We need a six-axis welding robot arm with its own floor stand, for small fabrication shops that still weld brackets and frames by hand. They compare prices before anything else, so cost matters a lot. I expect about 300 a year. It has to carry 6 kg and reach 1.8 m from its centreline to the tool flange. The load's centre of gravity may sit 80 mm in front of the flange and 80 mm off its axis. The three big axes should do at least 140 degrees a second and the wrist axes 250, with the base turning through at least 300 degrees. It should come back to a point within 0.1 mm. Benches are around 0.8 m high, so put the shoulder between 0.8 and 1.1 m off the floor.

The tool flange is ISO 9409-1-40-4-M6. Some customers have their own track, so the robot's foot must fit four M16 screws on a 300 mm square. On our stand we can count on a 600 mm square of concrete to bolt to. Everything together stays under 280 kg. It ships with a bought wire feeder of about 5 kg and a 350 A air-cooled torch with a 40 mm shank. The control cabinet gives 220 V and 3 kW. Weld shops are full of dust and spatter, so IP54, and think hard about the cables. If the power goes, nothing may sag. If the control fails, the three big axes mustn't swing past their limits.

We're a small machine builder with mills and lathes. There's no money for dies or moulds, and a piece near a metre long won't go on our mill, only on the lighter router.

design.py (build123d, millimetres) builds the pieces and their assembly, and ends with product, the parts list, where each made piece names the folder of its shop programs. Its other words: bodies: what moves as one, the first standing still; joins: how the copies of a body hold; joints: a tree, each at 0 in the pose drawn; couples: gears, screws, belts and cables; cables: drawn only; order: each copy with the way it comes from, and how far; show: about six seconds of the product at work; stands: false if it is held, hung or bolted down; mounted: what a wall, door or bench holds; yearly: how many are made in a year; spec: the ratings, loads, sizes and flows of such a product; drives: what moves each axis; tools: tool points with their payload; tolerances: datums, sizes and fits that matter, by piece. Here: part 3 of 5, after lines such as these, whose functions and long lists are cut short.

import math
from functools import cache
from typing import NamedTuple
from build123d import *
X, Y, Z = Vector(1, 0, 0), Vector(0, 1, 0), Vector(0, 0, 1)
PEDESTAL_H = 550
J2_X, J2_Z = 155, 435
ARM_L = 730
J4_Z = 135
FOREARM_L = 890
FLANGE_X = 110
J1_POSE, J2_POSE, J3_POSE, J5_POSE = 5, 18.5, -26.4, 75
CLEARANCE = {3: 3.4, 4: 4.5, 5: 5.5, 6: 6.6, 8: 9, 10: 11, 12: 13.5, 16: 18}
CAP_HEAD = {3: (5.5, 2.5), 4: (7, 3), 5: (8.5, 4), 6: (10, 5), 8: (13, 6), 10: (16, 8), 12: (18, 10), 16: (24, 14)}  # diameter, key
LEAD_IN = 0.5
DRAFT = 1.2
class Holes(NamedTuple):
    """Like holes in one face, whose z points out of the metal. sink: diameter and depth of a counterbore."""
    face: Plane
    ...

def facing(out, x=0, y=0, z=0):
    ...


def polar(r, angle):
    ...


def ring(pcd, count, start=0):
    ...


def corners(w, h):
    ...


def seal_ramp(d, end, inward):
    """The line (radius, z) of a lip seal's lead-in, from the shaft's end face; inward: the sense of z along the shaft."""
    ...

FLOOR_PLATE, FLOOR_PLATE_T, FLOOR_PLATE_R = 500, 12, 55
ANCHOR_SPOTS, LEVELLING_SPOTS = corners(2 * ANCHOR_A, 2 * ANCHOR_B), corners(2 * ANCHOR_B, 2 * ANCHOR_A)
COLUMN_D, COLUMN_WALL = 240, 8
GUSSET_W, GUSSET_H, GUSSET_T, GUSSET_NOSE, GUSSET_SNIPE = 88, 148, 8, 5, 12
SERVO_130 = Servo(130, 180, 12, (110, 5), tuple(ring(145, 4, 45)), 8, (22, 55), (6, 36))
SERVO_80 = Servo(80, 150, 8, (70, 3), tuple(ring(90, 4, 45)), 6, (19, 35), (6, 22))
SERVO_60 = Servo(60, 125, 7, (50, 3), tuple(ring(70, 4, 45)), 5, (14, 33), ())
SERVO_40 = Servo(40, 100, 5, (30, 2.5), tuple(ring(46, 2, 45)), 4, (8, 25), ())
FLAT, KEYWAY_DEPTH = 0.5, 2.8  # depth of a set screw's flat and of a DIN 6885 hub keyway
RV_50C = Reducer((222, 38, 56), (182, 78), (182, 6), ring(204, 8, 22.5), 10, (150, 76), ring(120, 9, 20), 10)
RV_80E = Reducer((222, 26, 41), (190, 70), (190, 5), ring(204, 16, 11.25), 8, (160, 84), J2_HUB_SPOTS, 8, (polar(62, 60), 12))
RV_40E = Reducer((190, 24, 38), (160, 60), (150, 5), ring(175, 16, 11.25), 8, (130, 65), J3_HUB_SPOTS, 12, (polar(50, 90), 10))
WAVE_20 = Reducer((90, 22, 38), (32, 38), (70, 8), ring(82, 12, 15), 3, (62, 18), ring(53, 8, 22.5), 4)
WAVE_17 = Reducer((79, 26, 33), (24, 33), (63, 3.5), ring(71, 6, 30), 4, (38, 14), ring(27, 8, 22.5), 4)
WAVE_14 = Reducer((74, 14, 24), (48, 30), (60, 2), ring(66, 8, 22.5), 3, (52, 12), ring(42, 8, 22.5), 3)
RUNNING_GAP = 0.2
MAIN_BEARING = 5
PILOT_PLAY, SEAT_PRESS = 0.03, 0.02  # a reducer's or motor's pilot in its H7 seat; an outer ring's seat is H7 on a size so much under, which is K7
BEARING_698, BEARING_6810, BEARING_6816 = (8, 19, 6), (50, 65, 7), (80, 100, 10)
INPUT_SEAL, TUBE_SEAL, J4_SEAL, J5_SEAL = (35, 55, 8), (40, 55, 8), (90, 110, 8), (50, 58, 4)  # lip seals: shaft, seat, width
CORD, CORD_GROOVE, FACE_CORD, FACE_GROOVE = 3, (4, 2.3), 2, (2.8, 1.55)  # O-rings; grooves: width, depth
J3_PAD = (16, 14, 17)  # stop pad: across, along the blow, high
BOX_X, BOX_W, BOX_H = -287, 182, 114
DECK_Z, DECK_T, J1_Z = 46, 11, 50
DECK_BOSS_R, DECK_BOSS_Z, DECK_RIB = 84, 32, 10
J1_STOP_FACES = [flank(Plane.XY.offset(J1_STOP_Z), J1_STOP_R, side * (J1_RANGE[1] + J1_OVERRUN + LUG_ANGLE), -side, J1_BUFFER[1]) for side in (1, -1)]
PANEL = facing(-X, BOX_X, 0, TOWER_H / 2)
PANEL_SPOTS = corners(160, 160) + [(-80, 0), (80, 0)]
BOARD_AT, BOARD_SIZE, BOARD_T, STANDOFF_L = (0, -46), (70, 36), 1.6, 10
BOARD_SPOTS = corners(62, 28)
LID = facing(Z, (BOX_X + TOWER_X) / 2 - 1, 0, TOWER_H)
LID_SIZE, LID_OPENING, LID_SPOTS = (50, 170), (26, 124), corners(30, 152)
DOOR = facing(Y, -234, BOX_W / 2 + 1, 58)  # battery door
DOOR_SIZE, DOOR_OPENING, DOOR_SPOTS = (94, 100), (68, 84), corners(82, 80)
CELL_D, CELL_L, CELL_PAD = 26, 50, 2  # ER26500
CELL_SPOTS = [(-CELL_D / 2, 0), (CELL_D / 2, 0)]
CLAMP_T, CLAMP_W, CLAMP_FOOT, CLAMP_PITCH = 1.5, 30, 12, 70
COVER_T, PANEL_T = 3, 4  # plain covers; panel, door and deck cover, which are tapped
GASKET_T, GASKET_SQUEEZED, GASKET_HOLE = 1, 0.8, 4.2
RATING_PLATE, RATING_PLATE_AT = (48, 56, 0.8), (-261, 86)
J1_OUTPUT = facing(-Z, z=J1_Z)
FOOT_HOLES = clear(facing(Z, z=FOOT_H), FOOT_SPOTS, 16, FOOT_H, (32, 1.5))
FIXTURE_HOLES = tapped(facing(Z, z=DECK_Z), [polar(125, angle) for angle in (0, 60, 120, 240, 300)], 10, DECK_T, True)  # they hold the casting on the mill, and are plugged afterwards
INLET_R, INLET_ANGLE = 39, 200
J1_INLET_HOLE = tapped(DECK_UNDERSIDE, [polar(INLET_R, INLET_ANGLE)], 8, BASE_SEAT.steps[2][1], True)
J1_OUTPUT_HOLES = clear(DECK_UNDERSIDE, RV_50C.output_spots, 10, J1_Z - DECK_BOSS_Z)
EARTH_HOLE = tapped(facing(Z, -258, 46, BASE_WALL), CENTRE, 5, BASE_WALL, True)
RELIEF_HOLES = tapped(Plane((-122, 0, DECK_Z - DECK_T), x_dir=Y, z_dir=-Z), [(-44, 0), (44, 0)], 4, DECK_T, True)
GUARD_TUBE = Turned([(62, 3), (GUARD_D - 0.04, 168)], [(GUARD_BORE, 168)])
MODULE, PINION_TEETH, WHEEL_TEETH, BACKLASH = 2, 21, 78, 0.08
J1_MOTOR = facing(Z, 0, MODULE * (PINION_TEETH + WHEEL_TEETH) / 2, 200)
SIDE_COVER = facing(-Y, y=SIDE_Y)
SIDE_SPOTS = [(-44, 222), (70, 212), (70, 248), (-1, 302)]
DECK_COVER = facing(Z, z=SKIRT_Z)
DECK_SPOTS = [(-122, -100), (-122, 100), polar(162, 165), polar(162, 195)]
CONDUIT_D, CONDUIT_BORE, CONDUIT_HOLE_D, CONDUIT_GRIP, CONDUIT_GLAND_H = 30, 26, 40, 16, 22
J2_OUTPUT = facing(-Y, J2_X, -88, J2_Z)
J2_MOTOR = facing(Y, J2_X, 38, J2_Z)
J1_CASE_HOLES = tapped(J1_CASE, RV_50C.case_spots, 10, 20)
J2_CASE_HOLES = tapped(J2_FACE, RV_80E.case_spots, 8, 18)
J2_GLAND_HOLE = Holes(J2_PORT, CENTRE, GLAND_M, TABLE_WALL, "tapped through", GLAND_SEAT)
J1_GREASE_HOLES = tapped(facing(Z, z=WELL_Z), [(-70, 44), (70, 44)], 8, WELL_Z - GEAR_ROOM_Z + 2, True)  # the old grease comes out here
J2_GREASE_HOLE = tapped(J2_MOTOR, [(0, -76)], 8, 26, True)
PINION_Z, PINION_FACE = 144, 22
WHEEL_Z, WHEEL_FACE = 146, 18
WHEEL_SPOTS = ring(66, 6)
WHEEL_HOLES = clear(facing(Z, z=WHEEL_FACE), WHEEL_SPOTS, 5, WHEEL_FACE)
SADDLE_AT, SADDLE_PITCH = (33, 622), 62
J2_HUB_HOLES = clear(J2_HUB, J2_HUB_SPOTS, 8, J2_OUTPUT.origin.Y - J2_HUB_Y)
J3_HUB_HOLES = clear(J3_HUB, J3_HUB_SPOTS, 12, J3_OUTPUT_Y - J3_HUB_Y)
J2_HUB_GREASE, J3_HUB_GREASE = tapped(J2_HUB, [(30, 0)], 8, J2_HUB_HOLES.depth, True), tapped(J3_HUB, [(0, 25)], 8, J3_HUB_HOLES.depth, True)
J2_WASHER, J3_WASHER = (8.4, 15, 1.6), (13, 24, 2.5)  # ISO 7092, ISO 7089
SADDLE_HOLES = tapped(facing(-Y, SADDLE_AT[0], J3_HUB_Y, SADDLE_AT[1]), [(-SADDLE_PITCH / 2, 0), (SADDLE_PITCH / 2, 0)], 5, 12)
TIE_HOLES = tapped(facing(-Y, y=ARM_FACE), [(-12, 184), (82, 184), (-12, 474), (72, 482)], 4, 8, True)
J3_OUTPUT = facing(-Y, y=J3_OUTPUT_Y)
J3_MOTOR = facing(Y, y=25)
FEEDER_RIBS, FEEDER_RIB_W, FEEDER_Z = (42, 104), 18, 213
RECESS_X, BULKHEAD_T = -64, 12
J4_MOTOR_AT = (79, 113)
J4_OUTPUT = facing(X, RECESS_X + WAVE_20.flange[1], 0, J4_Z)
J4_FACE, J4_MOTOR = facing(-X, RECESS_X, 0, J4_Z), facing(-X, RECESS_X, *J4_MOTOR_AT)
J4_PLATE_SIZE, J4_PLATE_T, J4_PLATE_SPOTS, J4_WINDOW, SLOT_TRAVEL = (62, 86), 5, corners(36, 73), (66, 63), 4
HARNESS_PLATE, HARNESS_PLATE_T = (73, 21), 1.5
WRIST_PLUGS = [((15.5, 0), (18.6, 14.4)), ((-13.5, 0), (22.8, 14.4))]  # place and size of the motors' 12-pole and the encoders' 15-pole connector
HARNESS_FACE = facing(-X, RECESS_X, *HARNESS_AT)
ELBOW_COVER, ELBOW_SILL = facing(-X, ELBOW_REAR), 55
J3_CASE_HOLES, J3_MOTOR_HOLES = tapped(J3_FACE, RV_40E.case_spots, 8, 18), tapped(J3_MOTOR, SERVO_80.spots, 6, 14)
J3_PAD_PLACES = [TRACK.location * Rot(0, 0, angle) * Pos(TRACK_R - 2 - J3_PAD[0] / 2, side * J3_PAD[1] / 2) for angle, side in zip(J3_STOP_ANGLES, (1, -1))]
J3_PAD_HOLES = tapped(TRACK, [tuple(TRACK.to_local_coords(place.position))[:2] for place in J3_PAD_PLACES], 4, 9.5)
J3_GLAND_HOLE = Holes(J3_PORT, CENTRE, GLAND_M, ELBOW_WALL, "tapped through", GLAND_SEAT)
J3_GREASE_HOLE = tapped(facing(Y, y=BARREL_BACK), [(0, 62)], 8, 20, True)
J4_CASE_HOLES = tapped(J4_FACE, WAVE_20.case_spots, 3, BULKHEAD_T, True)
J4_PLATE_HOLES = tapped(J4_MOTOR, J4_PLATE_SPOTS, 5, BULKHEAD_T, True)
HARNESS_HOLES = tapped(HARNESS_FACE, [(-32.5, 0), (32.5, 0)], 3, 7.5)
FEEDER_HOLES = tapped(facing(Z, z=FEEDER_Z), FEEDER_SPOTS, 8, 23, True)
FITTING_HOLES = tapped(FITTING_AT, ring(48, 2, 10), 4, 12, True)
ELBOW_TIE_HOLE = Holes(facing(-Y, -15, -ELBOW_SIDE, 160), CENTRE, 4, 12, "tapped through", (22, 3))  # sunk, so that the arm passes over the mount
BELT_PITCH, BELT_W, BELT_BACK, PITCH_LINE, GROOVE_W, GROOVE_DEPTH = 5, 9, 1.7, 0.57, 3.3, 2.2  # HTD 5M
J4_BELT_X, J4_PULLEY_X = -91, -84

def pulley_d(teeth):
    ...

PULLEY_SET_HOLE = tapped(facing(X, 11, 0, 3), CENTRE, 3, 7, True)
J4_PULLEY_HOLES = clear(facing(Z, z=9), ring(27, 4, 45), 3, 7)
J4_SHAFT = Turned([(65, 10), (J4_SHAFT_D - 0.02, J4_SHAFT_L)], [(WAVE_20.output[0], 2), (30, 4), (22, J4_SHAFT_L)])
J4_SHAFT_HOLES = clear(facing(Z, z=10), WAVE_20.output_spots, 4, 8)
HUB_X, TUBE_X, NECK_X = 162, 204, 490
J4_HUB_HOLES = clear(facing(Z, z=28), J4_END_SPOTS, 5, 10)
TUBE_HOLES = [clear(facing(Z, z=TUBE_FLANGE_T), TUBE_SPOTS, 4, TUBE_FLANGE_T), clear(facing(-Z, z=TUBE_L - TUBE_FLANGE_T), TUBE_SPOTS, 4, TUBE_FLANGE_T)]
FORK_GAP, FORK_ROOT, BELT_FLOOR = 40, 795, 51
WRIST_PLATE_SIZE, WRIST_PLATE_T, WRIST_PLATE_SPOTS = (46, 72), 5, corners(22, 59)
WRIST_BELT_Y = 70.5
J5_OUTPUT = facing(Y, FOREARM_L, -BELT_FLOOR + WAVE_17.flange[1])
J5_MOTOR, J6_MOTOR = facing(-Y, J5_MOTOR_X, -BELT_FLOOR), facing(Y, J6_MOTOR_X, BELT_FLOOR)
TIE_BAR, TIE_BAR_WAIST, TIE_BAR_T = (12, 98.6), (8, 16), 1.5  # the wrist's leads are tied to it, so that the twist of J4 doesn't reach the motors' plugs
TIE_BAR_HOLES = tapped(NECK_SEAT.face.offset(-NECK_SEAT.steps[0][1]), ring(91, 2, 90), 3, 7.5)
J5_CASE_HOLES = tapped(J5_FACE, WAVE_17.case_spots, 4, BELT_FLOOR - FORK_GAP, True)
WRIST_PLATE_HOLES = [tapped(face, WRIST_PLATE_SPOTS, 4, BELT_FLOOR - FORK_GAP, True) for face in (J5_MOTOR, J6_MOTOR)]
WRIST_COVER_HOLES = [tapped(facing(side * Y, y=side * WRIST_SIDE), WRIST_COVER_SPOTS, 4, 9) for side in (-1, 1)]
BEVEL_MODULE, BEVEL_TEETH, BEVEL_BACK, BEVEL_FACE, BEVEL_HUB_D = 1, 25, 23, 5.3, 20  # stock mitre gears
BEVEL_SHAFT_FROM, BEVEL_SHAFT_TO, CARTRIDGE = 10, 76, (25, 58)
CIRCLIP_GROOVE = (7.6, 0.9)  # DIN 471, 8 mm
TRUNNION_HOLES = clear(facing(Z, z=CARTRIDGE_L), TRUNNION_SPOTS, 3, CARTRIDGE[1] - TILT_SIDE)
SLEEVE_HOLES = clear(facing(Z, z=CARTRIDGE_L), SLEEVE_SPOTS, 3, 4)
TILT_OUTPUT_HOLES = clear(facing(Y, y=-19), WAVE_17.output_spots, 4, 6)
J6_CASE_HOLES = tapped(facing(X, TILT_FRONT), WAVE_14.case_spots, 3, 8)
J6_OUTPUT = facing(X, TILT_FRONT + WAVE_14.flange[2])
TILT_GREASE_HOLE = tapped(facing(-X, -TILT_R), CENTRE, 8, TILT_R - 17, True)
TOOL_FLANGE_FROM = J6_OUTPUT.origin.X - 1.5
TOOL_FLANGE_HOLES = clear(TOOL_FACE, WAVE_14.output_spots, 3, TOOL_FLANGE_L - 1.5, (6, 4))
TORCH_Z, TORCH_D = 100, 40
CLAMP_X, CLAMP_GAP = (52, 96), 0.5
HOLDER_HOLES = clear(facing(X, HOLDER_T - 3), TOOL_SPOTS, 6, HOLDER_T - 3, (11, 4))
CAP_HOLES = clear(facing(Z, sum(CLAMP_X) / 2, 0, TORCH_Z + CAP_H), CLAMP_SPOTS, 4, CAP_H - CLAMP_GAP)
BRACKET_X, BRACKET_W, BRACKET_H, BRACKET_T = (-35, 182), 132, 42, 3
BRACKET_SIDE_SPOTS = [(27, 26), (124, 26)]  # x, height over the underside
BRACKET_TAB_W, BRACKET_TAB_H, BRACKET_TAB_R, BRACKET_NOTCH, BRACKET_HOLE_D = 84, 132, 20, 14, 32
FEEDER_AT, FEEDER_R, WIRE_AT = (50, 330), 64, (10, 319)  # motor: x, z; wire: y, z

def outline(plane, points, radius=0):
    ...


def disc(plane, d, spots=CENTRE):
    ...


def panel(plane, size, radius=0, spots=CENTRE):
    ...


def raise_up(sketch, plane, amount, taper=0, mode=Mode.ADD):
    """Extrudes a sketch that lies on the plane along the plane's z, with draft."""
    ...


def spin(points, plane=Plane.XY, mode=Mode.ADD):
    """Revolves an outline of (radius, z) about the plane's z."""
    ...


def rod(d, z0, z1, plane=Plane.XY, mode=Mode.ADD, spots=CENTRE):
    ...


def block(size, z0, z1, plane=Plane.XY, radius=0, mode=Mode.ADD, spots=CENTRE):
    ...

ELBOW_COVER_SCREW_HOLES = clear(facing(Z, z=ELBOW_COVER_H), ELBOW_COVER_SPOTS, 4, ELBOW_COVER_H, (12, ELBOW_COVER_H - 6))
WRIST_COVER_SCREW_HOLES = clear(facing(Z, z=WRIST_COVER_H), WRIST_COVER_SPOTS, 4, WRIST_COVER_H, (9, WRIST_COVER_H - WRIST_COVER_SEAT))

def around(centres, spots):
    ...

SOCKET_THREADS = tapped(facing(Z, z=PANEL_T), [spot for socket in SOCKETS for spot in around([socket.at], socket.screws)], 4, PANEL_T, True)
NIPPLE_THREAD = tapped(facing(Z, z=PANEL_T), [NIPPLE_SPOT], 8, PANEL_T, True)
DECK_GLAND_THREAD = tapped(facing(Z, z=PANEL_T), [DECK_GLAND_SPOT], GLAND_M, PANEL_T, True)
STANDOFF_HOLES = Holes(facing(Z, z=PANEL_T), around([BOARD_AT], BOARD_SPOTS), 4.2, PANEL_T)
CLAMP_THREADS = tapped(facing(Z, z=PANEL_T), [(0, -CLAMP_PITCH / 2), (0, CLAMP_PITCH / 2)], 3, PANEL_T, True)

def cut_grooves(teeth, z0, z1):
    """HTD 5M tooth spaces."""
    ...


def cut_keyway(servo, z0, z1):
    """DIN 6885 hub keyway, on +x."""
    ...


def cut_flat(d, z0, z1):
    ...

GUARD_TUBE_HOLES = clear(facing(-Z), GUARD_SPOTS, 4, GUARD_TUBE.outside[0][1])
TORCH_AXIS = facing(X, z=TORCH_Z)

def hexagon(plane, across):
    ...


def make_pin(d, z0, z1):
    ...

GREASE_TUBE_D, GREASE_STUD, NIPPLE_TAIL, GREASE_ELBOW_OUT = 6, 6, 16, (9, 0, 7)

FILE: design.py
def make_grease_nipple():
    """DIN 71412 head, with a tail behind the panel that the tube is pushed onto."""
    with BuildPart() as part:
        raise_up(hexagon(Plane.XY, 11), Plane.XY, 4)
        spin([(0, -NIPPLE_TAIL), (2.2, -NIPPLE_TAIL), (2.2, -GREASE_STUD), (4, -GREASE_STUD), (4, 4), (2.4, 6), (2.4, 8), (3.25, 9.5), (2, 12), (0, 12)])
        rod(2, -NIPPLE_TAIL, 12, mode=Mode.SUBTRACT)
    return part.part


def make_grease_elbow():
    reach, _, z = GREASE_ELBOW_OUT
    with BuildPart() as part:
        rod(J1_INLET_HOLE.d, -GREASE_STUD, 0)
        block((10, 10), 0, z + 5, radius=2)
        rod(9, 0, reach, facing(X, z=z))
        rod(4, -GREASE_STUD, z + 1, mode=Mode.SUBTRACT)
        rod(3, 0, reach, facing(X, z=z), Mode.SUBTRACT)
    return part.part


EYE_STUD = 1.7  # in diameters


def make_eyebolt(m):
    """DIN 580."""
    r, stud = m / 2, EYE_STUD * m
    with BuildPart() as part:
        spin([(0, -stud), (r - 0.6, -stud), (r, 0.6 - stud), (r, 0), (2.5 * r, 0), (2.5 * r, 0.3 * m), (0.7 * m, 0.9 * m), (0, 0.9 * m)])
        with Locations(Plane.XZ.shift_origin((0, 0, 2.25 * m))):
            Torus(1.75 * m, r)
    return part.part


@cache
def make_circlip():
    """DIN 471, 8 mm."""
    with BuildPart() as part:
        with BuildSketch():
            Circle(5.5)
            with Locations((5, 0)):
                RectangleRounded(4, 6, 1.4)
            Circle(CIRCLIP_GROOVE[0] / 2, mode=Mode.SUBTRACT)
            with Locations((6, 0)):
                Rectangle(6, 0.8, mode=Mode.SUBTRACT)
        extrude(amount=0.8)
    return part.part


@cache
def make_key(width, length):
    with BuildPart() as part:
        with BuildSketch(Plane.YZ):
            SlotOverall(length, width, rotation=90)
        extrude(amount=width)
    return part.part


# ---------------------------------------------------------------- bought: servo motors (z = 0 is the flange, the shaft points to +z)
STATOR_END, BRAKE_END, ROTOR_D, KEY_DEPTH = 0.58, 0.76, 0.56, 3.5  # shares of the length and of the frame


def servo_section(servo, z):
    """The frame behind the flange, with its corners cut back for the screws."""
    notch = abs(servo.spots[0][0]) - CAP_HEAD[servo.m][0] / 2 - 1
    with BuildSketch(Plane.XY.offset(z)) as sketch:
        Rectangle(servo.frame, servo.frame)
        with Locations(*corners(2 * notch + servo.frame, 2 * notch + servo.frame)):
            RectangleRounded(servo.frame, servo.frame, CAP_HEAD[servo.m][0] / 2, mode=Mode.SUBTRACT)
    return sketch.sketch


def key_place(servo):
    return Pos(servo.shaft[0] / 2 - KEY_DEPTH, 0, servo.shaft[1] - 4 - servo.key[1] / 2)


def servo_sockets(servo):
    """Where the power and the encoder lead plug in."""
    side, length = servo.frame / 2, servo.length
    if servo is SERVO_60:
        return facing(-Z, 0, 12, -length), facing(-Z, 0, -12, -length)
    if servo is SERVO_130:
        return Plane((side, 18, -0.48 * length), x_dir=Z, z_dir=X), Plane((0.42 * servo.frame, -16, -0.87 * length), x_dir=Z, z_dir=X)
    return Plane((side, 0, -0.66 * length), x_dir=Z, z_dir=X), Plane((0.42 * servo.frame, 0, -0.84 * length), x_dir=Z, z_dir=X)


@cache
def make_stator(servo):
    end, journal = -STATOR_END * servo.length, servo.shaft[0] + 4
    with BuildPart() as part:
        block((servo.frame, servo.frame), -servo.flange, 0, radius=servo.frame / 12)
        rod(servo.pilot[0] - PILOT_PLAY, 0, servo.pilot[1])
        raise_up(servo_section(servo, -servo.flange), Plane.XY, end + servo.flange)
        rod(ROTOR_D * servo.frame + 1, end, -servo.flange - 4, mode=Mode.SUBTRACT)
        rod(journal + 0.1, end, servo.pilot[1], mode=Mode.SUBTRACT)
        rod(CLEARANCE[servo.m], -servo.flange, 0, mode=Mode.SUBTRACT, spots=servo.spots)
    return part.part


@cache
def make_brake(servo):
    z0, z1 = -BRAKE_END * servo.length, -STATOR_END * servo.length
    with BuildPart() as part:
        raise_up(servo_section(servo, z0), Plane.XY, z1 - z0)
        rod(servo.shaft[0] + 0.1, z0, z1, mode=Mode.SUBTRACT)
        rod(0.6 * servo.frame + 1, (z0 + z1) / 2 - 2.5, (z0 + z1) / 2 + 2.5, mode=Mode.SUBTRACT)
        rod(0.6 * servo.frame + 1, z0, (z0 + z1) / 2, mode=Mode.SUBTRACT)
        if servo in (SERVO_80, SERVO_40):
            block((14, 14), -1, 9, servo_sockets(servo)[0], 2)
    return part.part


@cache
def make_encoder(servo):
    z0, z1, side = -servo.length, -BRAKE_END * servo.length, 0.84 * servo.frame
    with BuildPart() as part:
        with BuildSketch(Plane.XY.offset(z0)):
            Rectangle(side, side)
            Rectangle(0.9 * side, 0.9 * side, rotation=45, mode=Mode.INTERSECT)
        extrude(amount=z1 - z0)
        rod(0.5 * servo.frame + 1, (z0 + z1) / 2, z1, mode=Mode.SUBTRACT)
        for socket in {SERVO_130: [], SERVO_60: servo_sockets(servo)}.get(servo, servo_sockets(servo)[1:]):
            block((12, 12), -2, 12, socket, 2)
    return part.part


@cache
def make_rotor(servo):
    (d, length), stator, brake = servo.shaft, -STATOR_END * servo.length, -BRAKE_END * servo.length
    r, core, shoulder_z, lining = d / 2, ROTOR_D * servo.frame / 2, servo.pilot[1] + 1, (stator + brake) / 2
    with BuildPart() as part:
        spin([(0, length), (r - 0.5, length), (r, length - 0.5), (r, shoulder_z), (r + 2, shoulder_z), (r + 2, -servo.flange - 5), (core, -servo.flange - 5), (core, stator + 1), (r, stator + 1), (r, brake - 4), (0, brake - 4)])
        rod(0.6 * servo.frame, lining - 2, lining + 2)
        rod(0.5 * servo.frame, brake - 5, brake - 4)
        if servo.key:
            add(make_key(*servo.key).moved(key_place(servo)), mode=Mode.SUBTRACT)
            rod(6, length - 18, length, mode=Mode.SUBTRACT)
        else:
            cut_flat(d, shoulder_z + 1, length)
    return part.part


POWER_PLUG, ENCODER_PLUG = (28, 68, 26), (32, 34, 28)  # diameter, reach, drop


@cache
def make_angle_plug(d, reach, drop):
    with BuildPart() as part:
        rod(d - 2, 0, reach)
        rod(d + 4, 6, 16)
        with Locations((0, 0, reach)):
            Sphere(d / 2)
        spin([(0, 0), (d / 2 - 1.5, 0), (d / 2 - 1.5, drop - 10), (d / 2 + 1, drop - 10), (d / 2 + 1, drop - 3), (d / 2 - 6, drop), (0, drop)], facing(X, z=reach))
    return part.part


# ---------------------------------------------------------------- bought: reducers (z = 0 is the output face)
CYCLOIDAL = (RV_50C, RV_80E, RV_40E)
FACE_RING = {id(RV_50C): 96, id(RV_80E): 80, id(RV_40E): 66}  # bore of the O-ring in each carrier's face


def case_ring_z(unit):
    return -unit.flange[2] - 8


def make_reducer_case(unit):
    (flange, near, far), (pilot, end), (nose, start), (output, depth) = unit.flange, unit.pilot, unit.nose, unit.output
    with BuildPart() as part:
        rod(nose - PILOT_PLAY, -near, -start)
        rod(flange, -far, -near)
        if end > far:
            rod(pilot - PILOT_PLAY, -end, -far)
            chamfer(part.edges().sort_by(Axis.Z)[0], LEAD_IN)
        rod(output + 2 * RUNNING_GAP, -depth - RUNNING_GAP, 0, mode=Mode.SUBTRACT)
        if unit in CYCLOIDAL:
            z, (width, groove) = case_ring_z(unit), CORD_GROOVE
            rod(output + 2 * RUNNING_GAP, -end, 0, mode=Mode.SUBTRACT)
            rod(output + 2 * (MAIN_BEARING + RUNNING_GAP), -far - RUNNING_GAP, RUNNING_GAP - near, mode=Mode.SUBTRACT)
            spin([(pilot / 2 - groove, z - width / 2), (pilot, z - width / 2), (pilot, z + width / 2), (pilot / 2 - groove, z + width / 2)], mode=Mode.SUBTRACT)
        else:
            add(wave_blank(unit, RUNNING_GAP), mode=Mode.SUBTRACT)
        rod(CLEARANCE[unit.case_m], -far, -near, mode=Mode.SUBTRACT, spots=unit.case_spots)
    return part.part


def output_depth(unit):
    return 2.2 * unit.output_m + 1


def make_reducer_output(unit):
    d, depth = unit.output
    with BuildPart() as part:
        rod(d - PILOT_PLAY, -depth, 0)
        chamfer(part.edges().sort_by(Axis.Z)[-1], 0.3)
        if unit in CYCLOIDAL:
            rod(d + 2 * MAIN_BEARING, -unit.flange[2], -unit.flange[1])
        if unit is RV_50C:
            spin([(0, 0), (22, 0), (22, -45.8), (29, -45.8), (29, -depth), (0, -depth)], mode=Mode.SUBTRACT)
            rod(12, -depth, 0, mode=Mode.SUBTRACT, spots=ring(74, 3, INLET_ANGLE))  # the grease's way between the crankshafts
        elif unit in CYCLOIDAL:
            r = FACE_RING[id(unit)] / 2 - FACE_CORD
            spin([(0, 0), (r, 0), (r, -8), (13.2, -8), (13.2, -56), (18, -56), (18, -depth), (0, -depth)], mode=Mode.SUBTRACT)
        elif unit is WAVE_20:
            rod(21, -depth, 0, mode=Mode.SUBTRACT)
        if unit in CYCLOIDAL:
            r, (width, groove) = FACE_RING[id(unit)] / 2 + FACE_CORD, FACE_GROOVE
            spin([(r - width, 0), (r, 0), (r, -groove), (r - width, -groove)], mode=Mode.SUBTRACT)
        rod(unit.output_m, -output_depth(unit), 0, mode=Mode.SUBTRACT, spots=unit.output_spots)
        if unit.dowel:
            spot, dowel = unit.dowel
            rod(dowel, -dowel, 0, mode=Mode.SUBTRACT, spots=[spot])
    return part.part


def wave_blank(unit, gap=0):
    """The wave generator's cam and hub."""
    top, end = -unit.output[1] - RUNNING_GAP + gap, -unit.pilot[1]
    cam, hub = 0.3 * unit.nose[0] + gap, {id(WAVE_20): 16, id(WAVE_17): 12, id(WAVE_14): 7}[id(unit)] + gap
    with BuildPart() as part:
        spin([(0, top), (hub, top), (hub, top - 3), (cam, top - 3), (cam, top - 10 - 2 * gap), (hub, top - 10 - 2 * gap), (hub, end), (0, end)])
    return part.part


J4_INPUT_END, J5_INPUT_END = J4_PULLEY_X - 2 - J4_OUTPUT.origin.X, -BEVEL_SHAFT_TO - J5_OUTPUT.origin.Y


def make_j4_wave_generator():
    with BuildPart() as part:
        add(wave_blank(WAVE_20))
        rod(WAVE_20.pilot[0], J4_INPUT_END, -WAVE_20.pilot[1])
        rod(21, J4_INPUT_END, 0, mode=Mode.SUBTRACT)
        rod(3, J4_INPUT_END, J4_INPUT_END + 8, mode=Mode.SUBTRACT, spots=J4_PULLEY_HOLES.spots)
    return part.part


def make_j5_wave_generator():
    end = -WAVE_17.pilot[1]
    with BuildPart() as part:
        add(wave_blank(WAVE_17))
        rod(10.5, end - 1, end)
        rod(8, J5_INPUT_END, end)
        cut_flat(8, J5_INPUT_END, end - 2)
    return part.part


def make_j6_wave_generator():
    end = BEVEL_SHAFT_TO + 1 - J6_OUTPUT.origin.X
    with BuildPart() as part:
        add(wave_blank(WAVE_14))
        with BuildSketch(Plane.XY.offset(end)):
            Circle(4.015)
            split(bisect_by=Plane.YZ.offset(4.01 - FLAT), keep=Keep.BOTTOM)
        extrude(amount=-20, mode=Mode.SUBTRACT)
    return part.part


J1_INPUT_TOP = J1_Z - WHEEL_Z


def make_j1_input():
    top = J1_INPUT_TOP
    with BuildPart() as part:
        spin([(22, -46), (28.8, -46), (28.8, top + 12), (39, top + 12), (39, top), (25, top), (25, top - 3), (22, top - 3)])
        rod(5, top, top + 10, mode=Mode.SUBTRACT, spots=WHEEL_SPOTS)
    return part.part


INPUT_WEB = 10


def make_input_gear(servo, reach):
    """In the motor's coordinates; its teeth, at the far end, are not drawn."""
    (d, end), start = servo.shaft, servo.pilot[1] + 2
    with BuildPart() as part:
        spin([(d / 2 + 0.01, start), *seal_ramp(INPUT_SEAL[0], start, 1), (INPUT_SEAL[0] / 2, end + INPUT_WEB), (13, end + INPUT_WEB + 2), (13, reach), (6, reach), (6, end + INPUT_WEB), (3.3, end + INPUT_WEB), (3.3, end), (d / 2 + 0.01, end)])
        cut_keyway(servo, start, end)
    return part.part


# ---------------------------------------------------------------- bought: pulleys, belts, mitre gears
PULLEY_MID, PULLEY_SET_Z = 13.5, 3.5


def pulley_hub(servo):
    return servo.shaft[0] + 12


@cache
def make_motor_pulley(teeth, servo):
    r, hub, near, far = pulley_d(teeth) / 2, pulley_hub(servo) / 2, PULLEY_MID - 5, PULLEY_MID + 5
    with BuildPart() as part:
        spin([(servo.shaft[0] / 2, 0), (hub, 0), (hub, near - 1), (r + 2.7, near - 1), (r + 2.7, near), (r, near), (r, far), (r + 2.7, far), (r + 2.7, far + 1), (servo.shaft[0] / 2, far + 1)])
        cut_grooves(teeth, near, far)
        rod(3, 0, hub, facing(X, z=PULLEY_SET_Z), Mode.SUBTRACT)
    return part.part


def make_belt(driven, driver, centres):
    """The driven pulley is at the origin, the motor on +x; teeth are drawn on the free spans only."""
    big, small = pulley_d(driven) / 2, pulley_d(driver) / 2
    angle = math.degrees(math.acos((big - small) / centres))

    def loop(lift):
        a, b = Vector(*polar(big + lift, angle)), Vector(*polar(small + lift, angle)) + centres * X
        with BuildSketch() as sketch:
            with BuildLine():
                ThreePointArc(a, (-big - lift, 0), (a.X, -a.Y))
                ThreePointArc(b, (centres + small + lift, 0), (b.X, -b.Y))
                Line(a, b)
                Line((a.X, -a.Y), (b.X, -b.Y))
            make_face()
        return sketch.sketch, a, b

    (outside, *_), (inside, a, b) = loop(BELT_BACK), loop(0)
    teeth = [a + (b - a).normalized() * s for s in range(15, int((b - a).length) - 12, BELT_PITCH)]
    with BuildPart() as part:
        with BuildSketch():
            add(outside)
            add(inside, mode=Mode.SUBTRACT)
            with Locations(*[(p.X, side * (p.Y - 0.5)) for p in teeth for side in (1, -1)]):
                Circle(1.5)
        extrude(amount=BELT_W / 2, both=True)
    return part.part


MITRE_SET_Z = BEVEL_BACK - 4


@cache
def make_mitre_gear():
    """The apex of the pitch cone is the origin, the hub lies on +z."""
    r, slant = BEVEL_MODULE * BEVEL_TEETH / 2, math.sqrt(0.5)
    inner = 1 - BEVEL_FACE * slant / r
    heights = [(-1.5, 1.06), (-0.6, 0.9), (0, 0.74), (0.5, 0.54), (1, 0.3)]  # above the pitch cone, half the tooth's thickness
    root = (r - 1.25 * slant, r + 1.25 * slant)

    def tooth(share):
        face = Plane((r * share, 0, r * share), x_dir=Y, z_dir=(slant, 0, slant))
        return outline(face, [(side * w * share, -h * share) for side in (1, -1) for h, w in heights[::side]])

    with BuildPart() as part:
        spin([(4, root[1] * inner + 0.6), (root[0] * inner - 0.6, root[1] * inner + 0.6), (root[0] * inner, root[1] * inner), root, (BEVEL_HUB_D / 2, root[1] + root[0] - BEVEL_HUB_D / 2), (BEVEL_HUB_D / 2, BEVEL_BACK), (4, BEVEL_BACK)])
        one = loft([tooth(inner + 0.005), tooth(0.995)], ruled=True, mode=Mode.PRIVATE)
        with PolarLocations(0, BEVEL_TEETH):
            add(one)
        rod(3, 0, BEVEL_HUB_D, facing(X, z=MITRE_SET_Z), Mode.SUBTRACT)
    return part.part


# ---------------------------------------------------------------- bought: connectors, cells, cable fittings
SOCKET_FLANGE, SOCKET_H, INSERT_DEPTH, HOOD_H = 4, 28, 14, 72


@cache
def make_socket(housing):
    """A bulkhead housing with its insert and two levers."""
    end = housing.length / 2
    with BuildPart() as part:
        block((43, housing.length + 20), 0, SOCKET_FLANGE, radius=4)
        block((43, housing.length), SOCKET_FLANGE, SOCKET_H, radius=5)
        block((34, housing.length - 13), -INSERT_DEPTH, 0, radius=2)
        rod(CLEARANCE[4], 0, SOCKET_FLANGE, mode=Mode.SUBTRACT, spots=housing.screws)
        for side in (1, -1):
            cheek = Plane.YZ.offset(side * 21.5)
            for way in (1, -1):
                lever = [(way * (end - back), z) for back, z in ((26, 12), (12, 12), (2, 34), (2, 46), (16, 46), (26, 24))]
                raise_up(outline(cheek, lever, 3), cheek, side * 2)
                rod(7, 0, side * 4, cheek, spots=[(way * (end - 19), 18), (way * (end - 10), 39)])
    return part.part


@cache
def make_hood(housing):
    side, end = Plane.YZ.offset(-21.5), housing.length / 2
    with BuildPart() as part:
        raise_up(outline(side, [(-end, 0), (end, 0), (end, 30), (end - 6.5, HOOD_H), (6.5 - end, HOOD_H), (-end, 30)]), side, 43)
        fillet(part.edges().filter_by(lambda e: e.center().Z > 1 and abs(e.center().Z - 30) > 1), 5)
        raise_up(hexagon(Plane.XY.offset(HOOD_H), 30), Plane.XY, 6)
        spin([(0, HOOD_H + 6), (14, HOOD_H + 6), (14, HOOD_H + 20), (10, HOOD_H + 25), (0, HOOD_H + 25)])
    return part.part


TERMINAL_T, TERMINAL_L, TERMINAL_AXIS = 1, 15, 3


def make_earth_lug():
    with BuildPart() as part:
        rod(10, 0, TERMINAL_T)
        block((TERMINAL_L, 4), 0, TERMINAL_T, spots=[(TERMINAL_L / 2, 0)])
        rod(5, 7, TERMINAL_L, facing(X, z=TERMINAL_AXIS))
        rod(5.3, 0, TERMINAL_T, mode=Mode.SUBTRACT)
    return part.part


# Mini-Universal Mate-N-Lok, 4.14 pitch. z = 0 is the back of the harness plate; the contacts are not drawn
WRIST_SOCKET_BACK, WRIST_SOCKET_FRONT, WRIST_PLUG_BACK, PLUG_DEPTH, RELIEF_L = -28, 10, 32, 7, 14


def strain_relief(size, z0, z1):
    """The hood that clamps a pair of leads."""
    loft([panel(Plane.XY.offset(z0), size, 1), panel(Plane.XY.offset(z1), (14, 9), 3)], ruled=True)


def plug_nose(size, play):
    """One corner is cut off, as the key."""
    w, h = size[0] / 2 - 1.5 + play, size[1] / 2 - 1.5 + play
    return outline(Plane.XY.offset(WRIST_SOCKET_FRONT), [(w, h - 3), (w - 3, h), (-w, h), (-w, -h), (w, -h)])


def make_wrist_socket(size):
    """It latches in the plate between its flange and two barbs."""
    end = size[0] / 2
    with BuildPart() as part:
        block(size, WRIST_SOCKET_BACK + RELIEF_L, WRIST_SOCKET_FRONT, radius=1)
        block([side + 3 for side in size], HARNESS_PLATE_T, HARNESS_PLATE_T + 1.5, radius=1)
        strain_relief(size, WRIST_SOCKET_BACK + RELIEF_L, WRIST_SOCKET_BACK)
        for side in (1, -1):
            raise_up(outline(Plane.XZ.offset(-2.5), [(side * end, 0), (side * (end + 0.6), 0), (side * end, -4)]), Plane.XZ, 5)
        raise_up(plug_nose(size, 0.05), Plane.XY, -PLUG_DEPTH, mode=Mode.SUBTRACT)
    return part.part


def make_wrist_plug(size):
    with BuildPart() as part:
        block(size, WRIST_SOCKET_FRONT, WRIST_PLUG_BACK - RELIEF_L, radius=1)
        strain_relief(size, WRIST_PLUG_BACK - RELIEF_L, WRIST_PLUG_BACK)
        raise_up(plug_nose(size, 0), Plane.XY, -PLUG_DEPTH)
    return part.part


def make_battery_pack():
    """Two cells side by side in a shrink sleeve."""
    with BuildPart() as part:
        with BuildSketch():
            with Locations(*CELL_SPOTS):
                Circle(CELL_D / 2)
            Rectangle(CELL_D, CELL_D - 6)
        extrude(amount=CELL_L)
    return part.part


@cache
def make_cell_pad():
    with BuildPart() as part:
        block((CELL_L - 6, 2 * CELL_D - 4), 0, CELL_PAD + 1)
    return part.part


TIE_MOUNT_FLOOR = 2.5


@cache
def make_tie_mount():
    with BuildPart() as part:
        block((17, 11), 0, 7, radius=2)
        block((9, 12), TIE_MOUNT_FLOOR, 7, mode=Mode.SUBTRACT)
        block((18, 5), 3, 5, mode=Mode.SUBTRACT)
        rod(CLEARANCE[4], 0, 7, mode=Mode.SUBTRACT)
    return part.part


SADDLE_T, SADDLE_R = 1.5, CONDUIT_D / 2 - 0.2  # it nips the conduit


def make_saddle():
    r, tip = SADDLE_R, SADDLE_PITCH / 2 + 7
    with BuildPart() as part:
        with BuildSketch(Plane.XZ):
            with Locations((0, 0)):
                SlotCenterToCenter(2 * r, 2 * (r + SADDLE_T), rotation=90)
            Rectangle(2 * tip, 2 * SADDLE_T)
            SlotCenterToCenter(2 * r, 2 * r, rotation=90, mode=Mode.SUBTRACT)
            split(bisect_by=Plane.XZ, keep=Keep.BOTTOM)
        extrude(amount=7, both=True)
        rod(CLEARANCE[5], 0, SADDLE_T, mode=Mode.SUBTRACT, spots=SADDLE_HOLES.spots)
    return part.part


FITTING_STEM, FITTING_R, FITTING_WAY = 46, 26, -96


def fitting_line():
    """Start and end of the elbow fitting's bend, and its mouth."""
    way = Vector(*polar(1, FITTING_WAY))
    end = Z * (FITTING_STEM + FITTING_R) + way * FITTING_R
    return Z * FITTING_STEM, end, end + way * CONDUIT_GRIP


def make_conduit_elbow():
    """Its socket holds and seals the conduit as the gland's does."""
    start, end, mouth = fitting_line()
    with BuildPart() as part:
        with BuildLine() as path:
            Line((0, 0, 0), start)
            TangentArc(start, end, tangent=Z)
            Line(end, mouth)
        sweep(disc(Plane.XY, 35), path.wire())
        with BuildSketch():
            SlotOverall(60, 38, rotation=10)
        extrude(amount=4)
        rod(29.6, -7, 0)
        sweep(disc(Plane.XY, CONDUIT_BORE), path.wire(), mode=Mode.SUBTRACT)
        rod(CONDUIT_BORE, -7, 0, mode=Mode.SUBTRACT)
        rod(CONDUIT_D, 0, CONDUIT_GRIP + 1, Plane(end, z_dir=mouth - end), Mode.SUBTRACT)
        rod(CLEARANCE[4], 0, 4, mode=Mode.SUBTRACT, spots=FITTING_HOLES.spots)
    return part.part


# ---------------------------------------------------------------- bought: wire feeder (in the elbow's coordinates)
FEEDER_FOOT_Z, FEEDER_FOOT_W = FEEDER_Z + BRACKET_T, BRACKET_W - 2 * BRACKET_T
FEEDER_FACE = facing(-Y, FEEDER_AT[0], -22, FEEDER_AT[1])
FEEDER_THREADS = [Holes(facing(side * Y, y=side * FEEDER_FOOT_W / 2, z=FEEDER_Z), [(x, -side * z) for x, z in BRACKET_SIDE_SPOTS], 8, 20) for side in (-1, 1)]
WIRE_LINE = facing(X, 0, *WIRE_AT)
INSULATOR_T, INSULATOR_REACH = 3, 7  # keeps the welding voltage off the bracket
FEEDER_NOSE, FEEDER_SOCKET_X = BRACKET_X[1] - INSULATOR_REACH, 159
BRUSH_SPOTS = [(-27, -6), (27, -6)]


def make_feeder_foot():
    with BuildPart() as part:
        block((150, FEEDER_FOOT_W), FEEDER_FOOT_Z + 4, FEEDER_FOOT_Z + 40, radius=4, spots=[(75, 0)])
        block((150, 100), FEEDER_FOOT_Z, FEEDER_FOOT_Z + 14, mode=Mode.SUBTRACT, spots=[(75, 0)])
        for holes in FEEDER_THREADS:
            rod(holes.d, -holes.depth, 0, holes.face, Mode.SUBTRACT, holes.spots)
    return part.part


def make_feeder_motor():
    """A flat printed-armature motor."""
    with BuildPart() as part:
        spin([(0, 0), (FEEDER_R, 0), (FEEDER_R, 22), (FEEDER_R - 2, 27), (FEEDER_R - 8, 30), (38, 31), (34, 35), (15, 36), (13, 41), (0, 41)], FEEDER_FACE)
        for angle in (225, 270, 315):
            block((36, 6), 28, 38, Plane(FEEDER_FACE.location * Rot(0, 0, angle) * Pos(32, 0)), 2)
        rod(20, 30, 38, FEEDER_FACE, spots=BRUSH_SPOTS)
    return part.part


def make_brush_cap():
    return make_pin(15, 0, 4)


def make_feeder_case():
    """Gear case, feed plate, two pairs of rolls, pressure arm and torch socket."""
    x, z = FEEDER_AT
    plate_face, floor = Plane.XZ.offset(-WIRE_AT[0] + 12), FEEDER_FOOT_Z + 40
    with BuildPart() as part:
        spin([(0, 0), (FEEDER_R + 2, 0), (FEEDER_R + 2, -8), (FEEDER_R - 4, -20), (0, -20)], FEEDER_FACE)
        raise_up(outline(plate_face, [(0, floor), (120, floor), (120, z + 12), (x + 30, z + 50), (-18, z + 50), (-26, z + 10), (-22, z - 40)], 6), plate_face, -6)
        rod(30, -26, -6, plate_face, spots=around([(x, WIRE_AT[1])], corners(56, 33)))
        raise_up(outline(plate_face.offset(-6), [(-24, z - 50), (-6, z - 50), (-6, z + 38), (-28, z + 38), (-32, z + 10)], 5), plate_face, -44)
        spin([(0, 30), (6, 30), (6, 44), (11, 46), (11, 78), (8, 82), (0, 82)], facing(Z, -10, 32, z))
        spin([(0, 100), (10, 100), (10, 128), (20, 130), (20, 142), (13, 144), (13, 156), (19, 158), (19, FEEDER_NOSE), (0, FEEDER_NOSE)], WIRE_LINE)
        rod(14, 0, 34, facing(Z, 124, *WIRE_AT))
        rod(24, FEEDER_SOCKET_X, FEEDER_NOSE, WIRE_LINE, Mode.SUBTRACT)
    return part.part


def make_insulating_flange():
    spigot = BRACKET_HOLE_D / 2 - 0.3
    with BuildPart() as part:
        spin([(12.2, -INSULATOR_REACH), (spigot, -INSULATOR_REACH), (spigot, 0), (25, 0), (25, INSULATOR_T), (12.2, INSULATOR_T)])
    return part.part


# ---------------------------------------------------------------- bought: torch (in the tool flange's coordinates)
TORCH_PLUG_END, TORCH_PLUG_THREAD = 107, 25
BOOT_END, NECK_START, NECK_STRAIGHT, NECK_R, NECK_BEND, NOZZLE_L = -25, 196, 36, 110, 27, 58
SENSOR_PLUG = facing(X, CLAMP_X[1] + 14, 0, TORCH_Z + 28)


def make_torch_plug():
    with BuildPart() as part:
        spin([(0, -TORCH_PLUG_THREAD), (12, -TORCH_PLUG_THREAD), (12, 0), (26, 0), (26, 21), (23, 23), (22, 41), (16, 77), (14, TORCH_PLUG_END), (0, TORCH_PLUG_END)])
    return part.part


def make_torch_boot():
    with BuildPart() as part:
        spin([(0, BOOT_END), (14, BOOT_END), (18, -18), (19, -5), (16, 20), (17, 38), (0, 38)], TORCH_AXIS)
    return part.part


def make_torch_body():
    """Shank, collision sensor with its plug, and the neck's nut."""
    r, end = TORCH_D / 2, CLAMP_X[1]
    with BuildPart() as part:
        spin([(0, 38), (r - 2, 38), (r, 40), (r, end), (24, end), (24, 122), (20, 140), (20, 146), (22, 146), (22, 152), (19, 152), (19, 158), (22, 158), (22, 164), (20, 166), (21, 186), (15, NECK_START), (0, NECK_START)], TORCH_AXIS)
        rod(12, 0, 36, SENSOR_PLUG)
    return part.part


def nozzle_plane():
    turn_by = math.radians(NECK_BEND)
    start = Vector(NECK_START + NECK_STRAIGHT + NECK_R * math.sin(turn_by), 0, TORCH_Z - NECK_R * (1 - math.cos(turn_by)))
    return Plane(start, x_dir=Y, z_dir=(math.cos(turn_by), 0, -math.sin(turn_by)))

def make_torch_neck():
    bend = (NECK_START + NECK_STRAIGHT, 0, TORCH_Z)
    with BuildPart() as part:
        with BuildLine() as path:
            Line((NECK_START, 0, TORCH_Z), bend)
            TangentArc(bend, nozzle_plane().origin, tangent=X)
        sweep(disc(TORCH_AXIS.offset(NECK_START), 19), path.wire())
    return part.part


def make_torch_nozzle():
    with BuildPart() as part:
        spin([(0, 0), (10.5, 0), (10.5, 36), (7.5, NOZZLE_L - 8), (6.5, NOZZLE_L - 8), (8.5, 30), (3, 30), (3, NOZZLE_L - 8), (0.6, NOZZLE_L - 6), (0.6, NOZZLE_L), (0, NOZZLE_L)], nozzle_plane())
    return part.part


# ---------------------------------------------------------------- where the links stand
FLOOR = Location()
BASE = Pos(0, 0, PEDESTAL_H)
TABLE = BASE * Rot(0, 0, J1_POSE)
ARM = TABLE * Pos(J2_X, 0, J2_Z) * Rot(0, J2_POSE, 0)
ARM_TOP = ARM * Pos(0, 0, ARM_L)
ELBOW = ARM_TOP * Rot(0, J3_POSE, 0)
FOREARM = ELBOW * Pos(0, 0, J4_Z)
WRIST = FOREARM * Pos(FOREARM_L, 0, 0) * Rot(0, J5_POSE, 0)
FLANGE = WRIST * Pos(FLANGE_X, 0, 0)
FLIP = Rot(180, 0, 0)


def on(frame, plane, lift=0, x_dir=None):
    return frame * Plane(plane.offset(lift).origin, x_dir=x_dir or plane.x_dir, z_dir=plane.z_dir).location


def each(frame, spots, z=0):
    return [frame * Pos(*spot, z) for spot in spots]


def into(frame, holes, lift=0):
    return each(on(frame, holes.face), holes.spots, lift - holes.sink[1])


def motor_on(frame, face, x_dir):
    return frame * Plane(face.origin, x_dir=x_dir, z_dir=-face.z_dir).location


def flange_screws(motor, servo):
    return [place * FLIP for place in each(motor, servo.spots, -servo.flange)]


def set_screw(hub, z, shaft_d):
    return on(hub, facing(X, shaft_d / 2 - FLAT + 6, 0, z))


def dowel_place(carrier, unit):
    spot, d = unit.dowel
    return carrier * Pos(*spot, -d)


def face_ring(unit):
    return FACE_RING[id(unit)]


def case_ring(unit):
    return unit.pilot[0] - 5


IN_FACE_GROOVE = Pos(0, 0, FACE_CORD / 2 - FACE_GROOVE[1])
PANEL_AT, LID_AT, DOOR_AT = (on(BASE, face, GASKET_SQUEEZED) for face in (PANEL, LID, DOOR))
SIDE_AT, DECK_AT = (on(TABLE, face, GASKET_SQUEEZED) for face in (SIDE_COVER, DECK_COVER))
DOOR_IN = DOOR_AT * FLIP
PACK = on(DOOR_IN, facing(X, -CELL_L / 2, 0, CELL_PAD + CELL_D / 2))
BOARD = PANEL_AT * Pos(*BOARD_AT, PANEL_T - STANDOFF_L) * FLIP
GUARD = BASE * Pos(0, 0, DECK_BOSS_Z - GUARD_TUBE.outside[0][1])
RATING = BASE * Pos(RATING_PLATE_AT[0], -BOX_W / 2, 0) * Rot(90 - DRAFT, 0, 0) * Pos(0, RATING_PLATE_AT[1], 0)
J1_MESH = TABLE * Rot(0, 0, 90 / WHEEL_TEETH)
J1_UNIT, J2_UNIT, J3_UNIT, J4_UNIT = on(TABLE, J1_OUTPUT), on(TABLE, J2_OUTPUT), on(ELBOW, J3_OUTPUT), on(ELBOW, J4_OUTPUT)
J5_UNIT, J6_UNIT = on(FOREARM, J5_OUTPUT), on(WRIST, J6_OUTPUT)
J2_CARRIER, J3_CARRIER = on(ARM, facing(-Y, y=J2_OUTPUT.origin.Y)), on(ARM_TOP, J3_OUTPUT)
J1_SERVO, J2_SERVO, J3_SERVO = motor_on(TABLE, J1_MOTOR, -X), motor_on(TABLE, J2_MOTOR, -Z), motor_on(ELBOW, J3_MOTOR, X)
J4_SERVO, J5_SERVO, J6_SERVO = on(ELBOW, J4_MOTOR), on(FOREARM, J5_MOTOR, x_dir=-X), on(FOREARM, J6_MOTOR, x_dir=-X)
J2_GEAR_REACH, J3_GEAR_REACH = 114, 97
PINION = TABLE * Pos(0, J1_MOTOR.origin.Y, PINION_Z) * Rot(0, 0, 180)
WHEEL = J1_MESH * Pos(0, 0, WHEEL_Z)
J4_WHEEL, J4_SPINDLE = on(ELBOW, facing(-X, J4_PULLEY_X, 0, J4_Z)), J4_UNIT * Pos(0, 0, -J4_SHAFT.inside[0][1])
HUB, TUBE = on(FOREARM, facing(X, HUB_X)), on(FOREARM, facing(X, TUBE_X))
J4_SPAN = Vector(0, J4_MOTOR_AT[0], J4_MOTOR_AT[1] - J4_Z)
J4_DRIVER = J4_SERVO * Pos(0, 0, RECESS_X - J4_BELT_X - PULLEY_MID)
J5_DRIVER, J6_DRIVER = (servo * Pos(0, 0, WRIST_BELT_Y - BELT_FLOOR - PULLEY_MID) for servo in (J5_SERVO, J6_SERVO))
CROSS, ALONG = on(WRIST, facing(Y)), on(WRIST, facing(X), x_dir=-Y)
PULLEY_Y = CARTRIDGE[1] + 1
J5_WHEEL, J6_WHEEL = on(FOREARM, facing(-Y, FOREARM_L, -PULLEY_Y)), CROSS * Pos(0, 0, PULLEY_Y)
TRUNNION_AT, SLEEVE_AT = CROSS * Pos(0, 0, CARTRIDGE[0]), on(WRIST, facing(X, CARTRIDGE[0]))
TOOL = on(WRIST, facing(X, TOOL_FLANGE_FROM))
WRIST_SIDES = [on(FOREARM, holes.face) for holes in WRIST_COVER_HOLES]
REAR_COVER = on(ELBOW, ELBOW_COVER, GASKET_SQUEEZED)
GASKET_SINK = Pos(0, 0, (GASKET_SQUEEZED - GASKET_T) / 2)
HARNESS, TIE_BAR_AT = on(ELBOW, HARNESS_FACE), on(FOREARM, TIE_BAR_HOLES.face)
MOTOR_PLUG, SIGNAL_PLUG = each(HARNESS, [at for at, _ in WRIST_PLUGS])
NIPPLE, GREASE_ELBOW = into(PANEL_AT, NIPPLE_THREAD)[0], into(BASE, J1_INLET_HOLE)[0] * Rot(0, 0, INLET_ANGLE)
DECK_GLAND, J2_GLAND, J3_GLAND = into(DECK_AT, DECK_GLAND_THREAD)[0] * Rot(0, 0, 90), into(TABLE, J2_GLAND_HOLE)[0], into(ELBOW, J3_GLAND_HOLE)[0]
ANCHOR_L, WASHER_T = 45, 3  # the studs' length in the concrete is left out

PLACES = {
    "Gusset": [Rot(0, 0, angle) * Pos(COLUMN_D / 2, GUSSET_T / 2, FLOOR_PLATE_T) * Rot(90, 0, 0) for angle in range(45, 360, 90)],
    "Anchor stud": each(FLOOR, ANCHOR_SPOTS, ANCHOR_L),
    "Anchor washer": each(FLOOR, ANCHOR_SPOTS, FLOOR_PLATE_T),
    "Anchor nut": each(FLOOR, ANCHOR_SPOTS, FLOOR_PLATE_T + WASHER_T),
    "Board standoff": [place * FLIP for place in into(PANEL_AT, STANDOFF_HOLES)],
    "J1 stop buffer": [on(BASE, face) for face in J1_STOP_FACES],
    "J3 stop pad": [ELBOW * place for place in J3_PAD_PLACES],
    "J2 hub washer": into(ARM, J2_HUB_HOLES),
    "J3 hub washer": into(ARM, J3_HUB_HOLES),
    "Base tie mount": into(BASE, RELIEF_HOLES),
    "Arm tie mount": into(ARM, TIE_HOLES),
    "Wrist gasket": [side * GASKET_SINK for side in WRIST_SIDES],
    "Wrist cover": [side * Pos(0, 0, GASKET_SQUEEZED) for side in WRIST_SIDES],
    "Cross shaft bearing inner ring": [CROSS * Pos(0, 0, z) for z in (CARTRIDGE[0], CARTRIDGE[1] - BEARING_698[2])],
    "J6 shaft bearing inner ring": [ALONG * Pos(0, 0, z) for z in (CARTRIDGE[0], CARTRIDGE[1] - BEARING_698[2])],
}
PLACES["Cross shaft bearing outer ring"], PLACES["J6 shaft bearing outer ring"] = PLACES["Cross shaft bearing inner ring"], PLACES["J6 shaft bearing inner ring"]


class Screws(NamedTuple):
    standard: str
    m: int
    length: float
    places: list
    finish: str = "blackened steel"


CAP, BUTTON, GRUB = "ISO4762", "ISO7380", "ISO4026"
ORANGE, BRIGHT = "#f4430e paint", "zinc steel"


def case_screws(frame, holes, unit, length, finish="blackened steel"):
    return Screws(CAP, unit.case_m, length, into(frame, holes, unit.flange[2] - unit.flange[1]), finish)


# Every screw goes in with medium thread lock, and the plugs with thread sealant. Reducer and hub screws are class 12.9. The hub screws take 37 N m (M8) and 129 N m (M12)
# on hardened washers, which press the casting with 205 and 175 N/mm2; degreased, J2 then holds 3070 N m and J3 2180 N m by friction, and a dowel in each hub takes a crash.
SCREWS = {
    "Foot bolt": Screws(CAP, 16, 35, into(BASE, FOOT_HOLES)),
    "Panel screw": Screws(BUTTON, 4, 10, each(PANEL_AT, PANEL_SPOTS, PANEL_T), BRIGHT),
    "Lid screw": Screws(BUTTON, 4, 10, each(LID_AT, LID_SPOTS, COVER_T)),
    "Door screw": Screws(BUTTON, 4, 10, each(DOOR_AT, DOOR_SPOTS, PANEL_T), BRIGHT),
    "Socket screw": Screws(CAP, 4, 8, into(PANEL_AT, SOCKET_THREADS, SOCKET_FLANGE), BRIGHT),
    "Board screw": Screws(CAP, 3, 8, each(BOARD, BOARD_SPOTS, BOARD_T), BRIGHT),
    "Battery clamp screw": Screws(BUTTON, 3, 5, each(DOOR_IN, CLAMP_THREADS.spots, CLAMP_T), BRIGHT),
    "Earth screw": Screws(BUTTON, 5, 8, into(BASE, EARTH_HOLE, TERMINAL_T), BRIGHT),
    "Base tie screw": Screws(BUTTON, 4, 10, into(BASE, RELIEF_HOLES, TIE_MOUNT_FLOOR), BRIGHT),
    "Guard tube screw": Screws(CAP, 4, 10, into(GUARD, GUARD_TUBE_HOLES)),
    "Fixture plug": Screws(GRUB, 10, 10, into(BASE, FIXTURE_HOLES)),
    "J1 output screw": Screws(CAP, 10, 35, into(BASE, J1_OUTPUT_HOLES)),
    "J1 case screw": case_screws(TABLE, J1_CASE_HOLES, RV_50C, 35),
    "J1 centre gear screw": Screws(CAP, 5, 25, into(WHEEL, WHEEL_HOLES)),
    "J1 pinion screw with thread lock": Screws(CAP, 6, 20, [PINION * Pos(0, 0, -COVER_T) * FLIP]),
    "J1 motor screw": Screws(CAP, 8, 25, flange_screws(J1_SERVO, SERVO_130)),
    "J1 grease plug": Screws(GRUB, 8, 8, into(TABLE, J1_GREASE_HOLES)),
    "Side cover screw": Screws(BUTTON, 4, 10, each(SIDE_AT, SIDE_SPOTS, COVER_T), ORANGE),
    "Deck cover screw": Screws(BUTTON, 4, 12, each(DECK_AT, DECK_SPOTS, PANEL_T), BRIGHT),
    "J2 case screw": case_screws(TABLE, J2_CASE_HOLES, RV_80E, 30),
    "J2 motor screw": Screws(CAP, 8, 25, flange_screws(J2_SERVO, SERVO_130)),
    "J2 input screw": Screws(CAP, 6, 25, [J2_SERVO * Pos(0, 0, SERVO_130.shaft[1] + INPUT_WEB)]),
    "J2 hub screw": Screws(CAP, 8, 40, into(ARM, J2_HUB_HOLES, J2_WASHER[2]), ORANGE),
    "J2 grease plug": Screws(GRUB, 8, 8, into(TABLE, J2_GREASE_HOLE)),
    "Hub grease plug": Screws(GRUB, 8, 8, into(ARM, J2_HUB_GREASE) + into(ARM, J3_HUB_GREASE), ORANGE),
    "Arm tie screw": Screws(BUTTON, 4, 10, into(ARM, TIE_HOLES, TIE_MOUNT_FLOOR), BRIGHT),
    "Saddle screw": Screws(BUTTON, 5, 10, into(ARM, SADDLE_HOLES, SADDLE_T), BRIGHT),
    "J3 hub screw": Screws(CAP, 12, 40, into(ARM, J3_HUB_HOLES, J3_WASHER[2]), ORANGE),
    "J3 case screw": case_screws(ELBOW, J3_CASE_HOLES, RV_40E, 30),
    "J3 motor screw": Screws(CAP, 6, 20, flange_screws(J3_SERVO, SERVO_80)),
    "J3 input screw": Screws(CAP, 6, 25, [J3_SERVO * Pos(0, 0, SERVO_80.shaft[1] + INPUT_WEB)]),
    "J3 pad screw": Screws(BUTTON, 4, 25, into(ELBOW, J3_PAD_HOLES, J3_PAD[2])),
    "J3 grease plug": Screws(GRUB, 8, 8, into(ELBOW, J3_GREASE_HOLE)),
    "J4 case screw": case_screws(ELBOW, J4_CASE_HOLES, WAVE_20, 25),
    "J4 shaft screw": Screws(CAP, 4, 16, into(J4_SPINDLE, J4_SHAFT_HOLES)),
    "J4 pulley screw": Screws(CAP, 3, 12, into(J4_WHEEL, J4_PULLEY_HOLES)),
    "J4 hub screw": Screws(CAP, 5, 20, into(HUB, J4_HUB_HOLES)),
    "J4 plate screw with thread lock": Screws(CAP, 5, 12, into(ELBOW, J4_PLATE_HOLES, J4_PLATE_T)),
    "J4 motor screw": Screws(CAP, 5, 12, flange_screws(J4_SERVO, SERVO_60)),
    "J4 motor set screw": Screws(GRUB, 3, 6, [set_screw(J4_DRIVER, PULLEY_SET_Z, SERVO_60.shaft[0])]),
    "Harness screw": Screws(CAP, 3, 8, into(ELBOW, HARNESS_HOLES, HARNESS_PLATE_T), BRIGHT),
    "Tie bar screw": Screws(BUTTON, 3, 8, into(FOREARM, TIE_BAR_HOLES, TIE_BAR_T), BRIGHT),
    "Elbow cover screw": Screws(CAP, 4, 16, into(REAR_COVER, ELBOW_COVER_SCREW_HOLES), ORANGE),
    "Fitting screw": Screws(BUTTON, 4, 12, into(ELBOW, FITTING_HOLES, 4)),
    "Elbow tie screw": Screws(BUTTON, 4, 10, into(ELBOW, ELBOW_TIE_HOLE, TIE_MOUNT_FLOOR), BRIGHT),
    "Bracket screw": Screws(CAP, 8, 16, into(ELBOW, FEEDER_HOLES, BRACKET_T)),
    "Far feeder screw": Screws(BUTTON, 8, 20, into(ELBOW, FEEDER_THREADS[1], BRACKET_T), BRIGHT),
    "Near feeder screw": Screws(BUTTON, 8, 20, into(ELBOW, FEEDER_THREADS[0], BRACKET_T), BRIGHT),
    "Rear tube screw": Screws(CAP, 4, 20, into(TUBE, TUBE_HOLES[0]), ORANGE),
    "Front tube screw": Screws(CAP, 4, 20, into(TUBE, TUBE_HOLES[1]), ORANGE),
    "J5 case screw": case_screws(FOREARM, J5_CASE_HOLES, WAVE_17, 16),
    "J5 output screw": Screws(CAP, 4, 12, into(WRIST, TILT_OUTPUT_HOLES)),
    "J5 plate screw with thread lock": Screws(CAP, 4, 12, into(FOREARM, WRIST_PLATE_HOLES[0], WRIST_PLATE_T)),
    "J6 plate screw with thread lock": Screws(CAP, 4, 12, into(FOREARM, WRIST_PLATE_HOLES[1], WRIST_PLATE_T)),
    "J5 motor screw": Screws(CAP, 4, 10, flange_screws(J5_SERVO, SERVO_40)),
    "J6 motor screw": Screws(CAP, 4, 10, flange_screws(J6_SERVO, SERVO_40)),
    "J5 motor set screw": Screws(GRUB, 3, 6, [set_screw(J5_DRIVER, PULLEY_SET_Z, SERVO_40.shaft[0])]),
    "J6 motor set screw": Screws(GRUB, 3, 6, [set_screw(J6_DRIVER, PULLEY_SET_Z, SERVO_40.shaft[0])]),
    "J5 pulley set screw": Screws(GRUB, 3, 6, [set_screw(J5_WHEEL, PULLEY_SET_HOLE.face.origin.Z, BEARING_698[0])]),
    "J6 pulley set screw": Screws(GRUB, 3, 6, [set_screw(J6_WHEEL, PULLEY_SET_HOLE.face.origin.Z, BEARING_698[0])]),
    "Cross gear set screw": Screws(GRUB, 3, 6, [set_screw(CROSS, MITRE_SET_Z, BEARING_698[0])]),
    "J6 gear set screw": Screws(GRUB, 3, 6, [set_screw(ALONG, MITRE_SET_Z, BEARING_698[0])]),
    "Near wrist cover screw": Screws(BUTTON, 4, 12, into(PLACES["Wrist cover"][0], WRIST_COVER_SCREW_HOLES), ORANGE),
    "Far wrist cover screw": Screws(BUTTON, 4, 12, into(PLACES["Wrist cover"][1], WRIST_COVER_SCREW_HOLES), ORANGE),
    "Trunnion screw": Screws(CAP, 3, 30, into(TRUNNION_AT, TRUNNION_HOLES)),
    "J6 sleeve screw": Screws(CAP, 3, 10, into(SLEEVE_AT, SLEEVE_HOLES)),
    "Wrist grease plug": Screws(GRUB, 8, 8, into(WRIST, TILT_GREASE_HOLE), ORANGE),
    "J6 case screw": case_screws(WRIST, J6_CASE_HOLES, WAVE_14, 16, ORANGE),
    "Tool flange screw": Screws(CAP, 3, 16, into(TOOL, TOOL_FLANGE_HOLES)),
    "Holder screw": Screws(CAP, 6, 16, into(FLANGE, HOLDER_HOLES), BRIGHT),
    "Cap screw": Screws(CAP, 4, 35, into(FLANGE, CAP_HOLES), BRIGHT),
}
PLACES |= {name: screws.places for name, screws in SCREWS.items()}
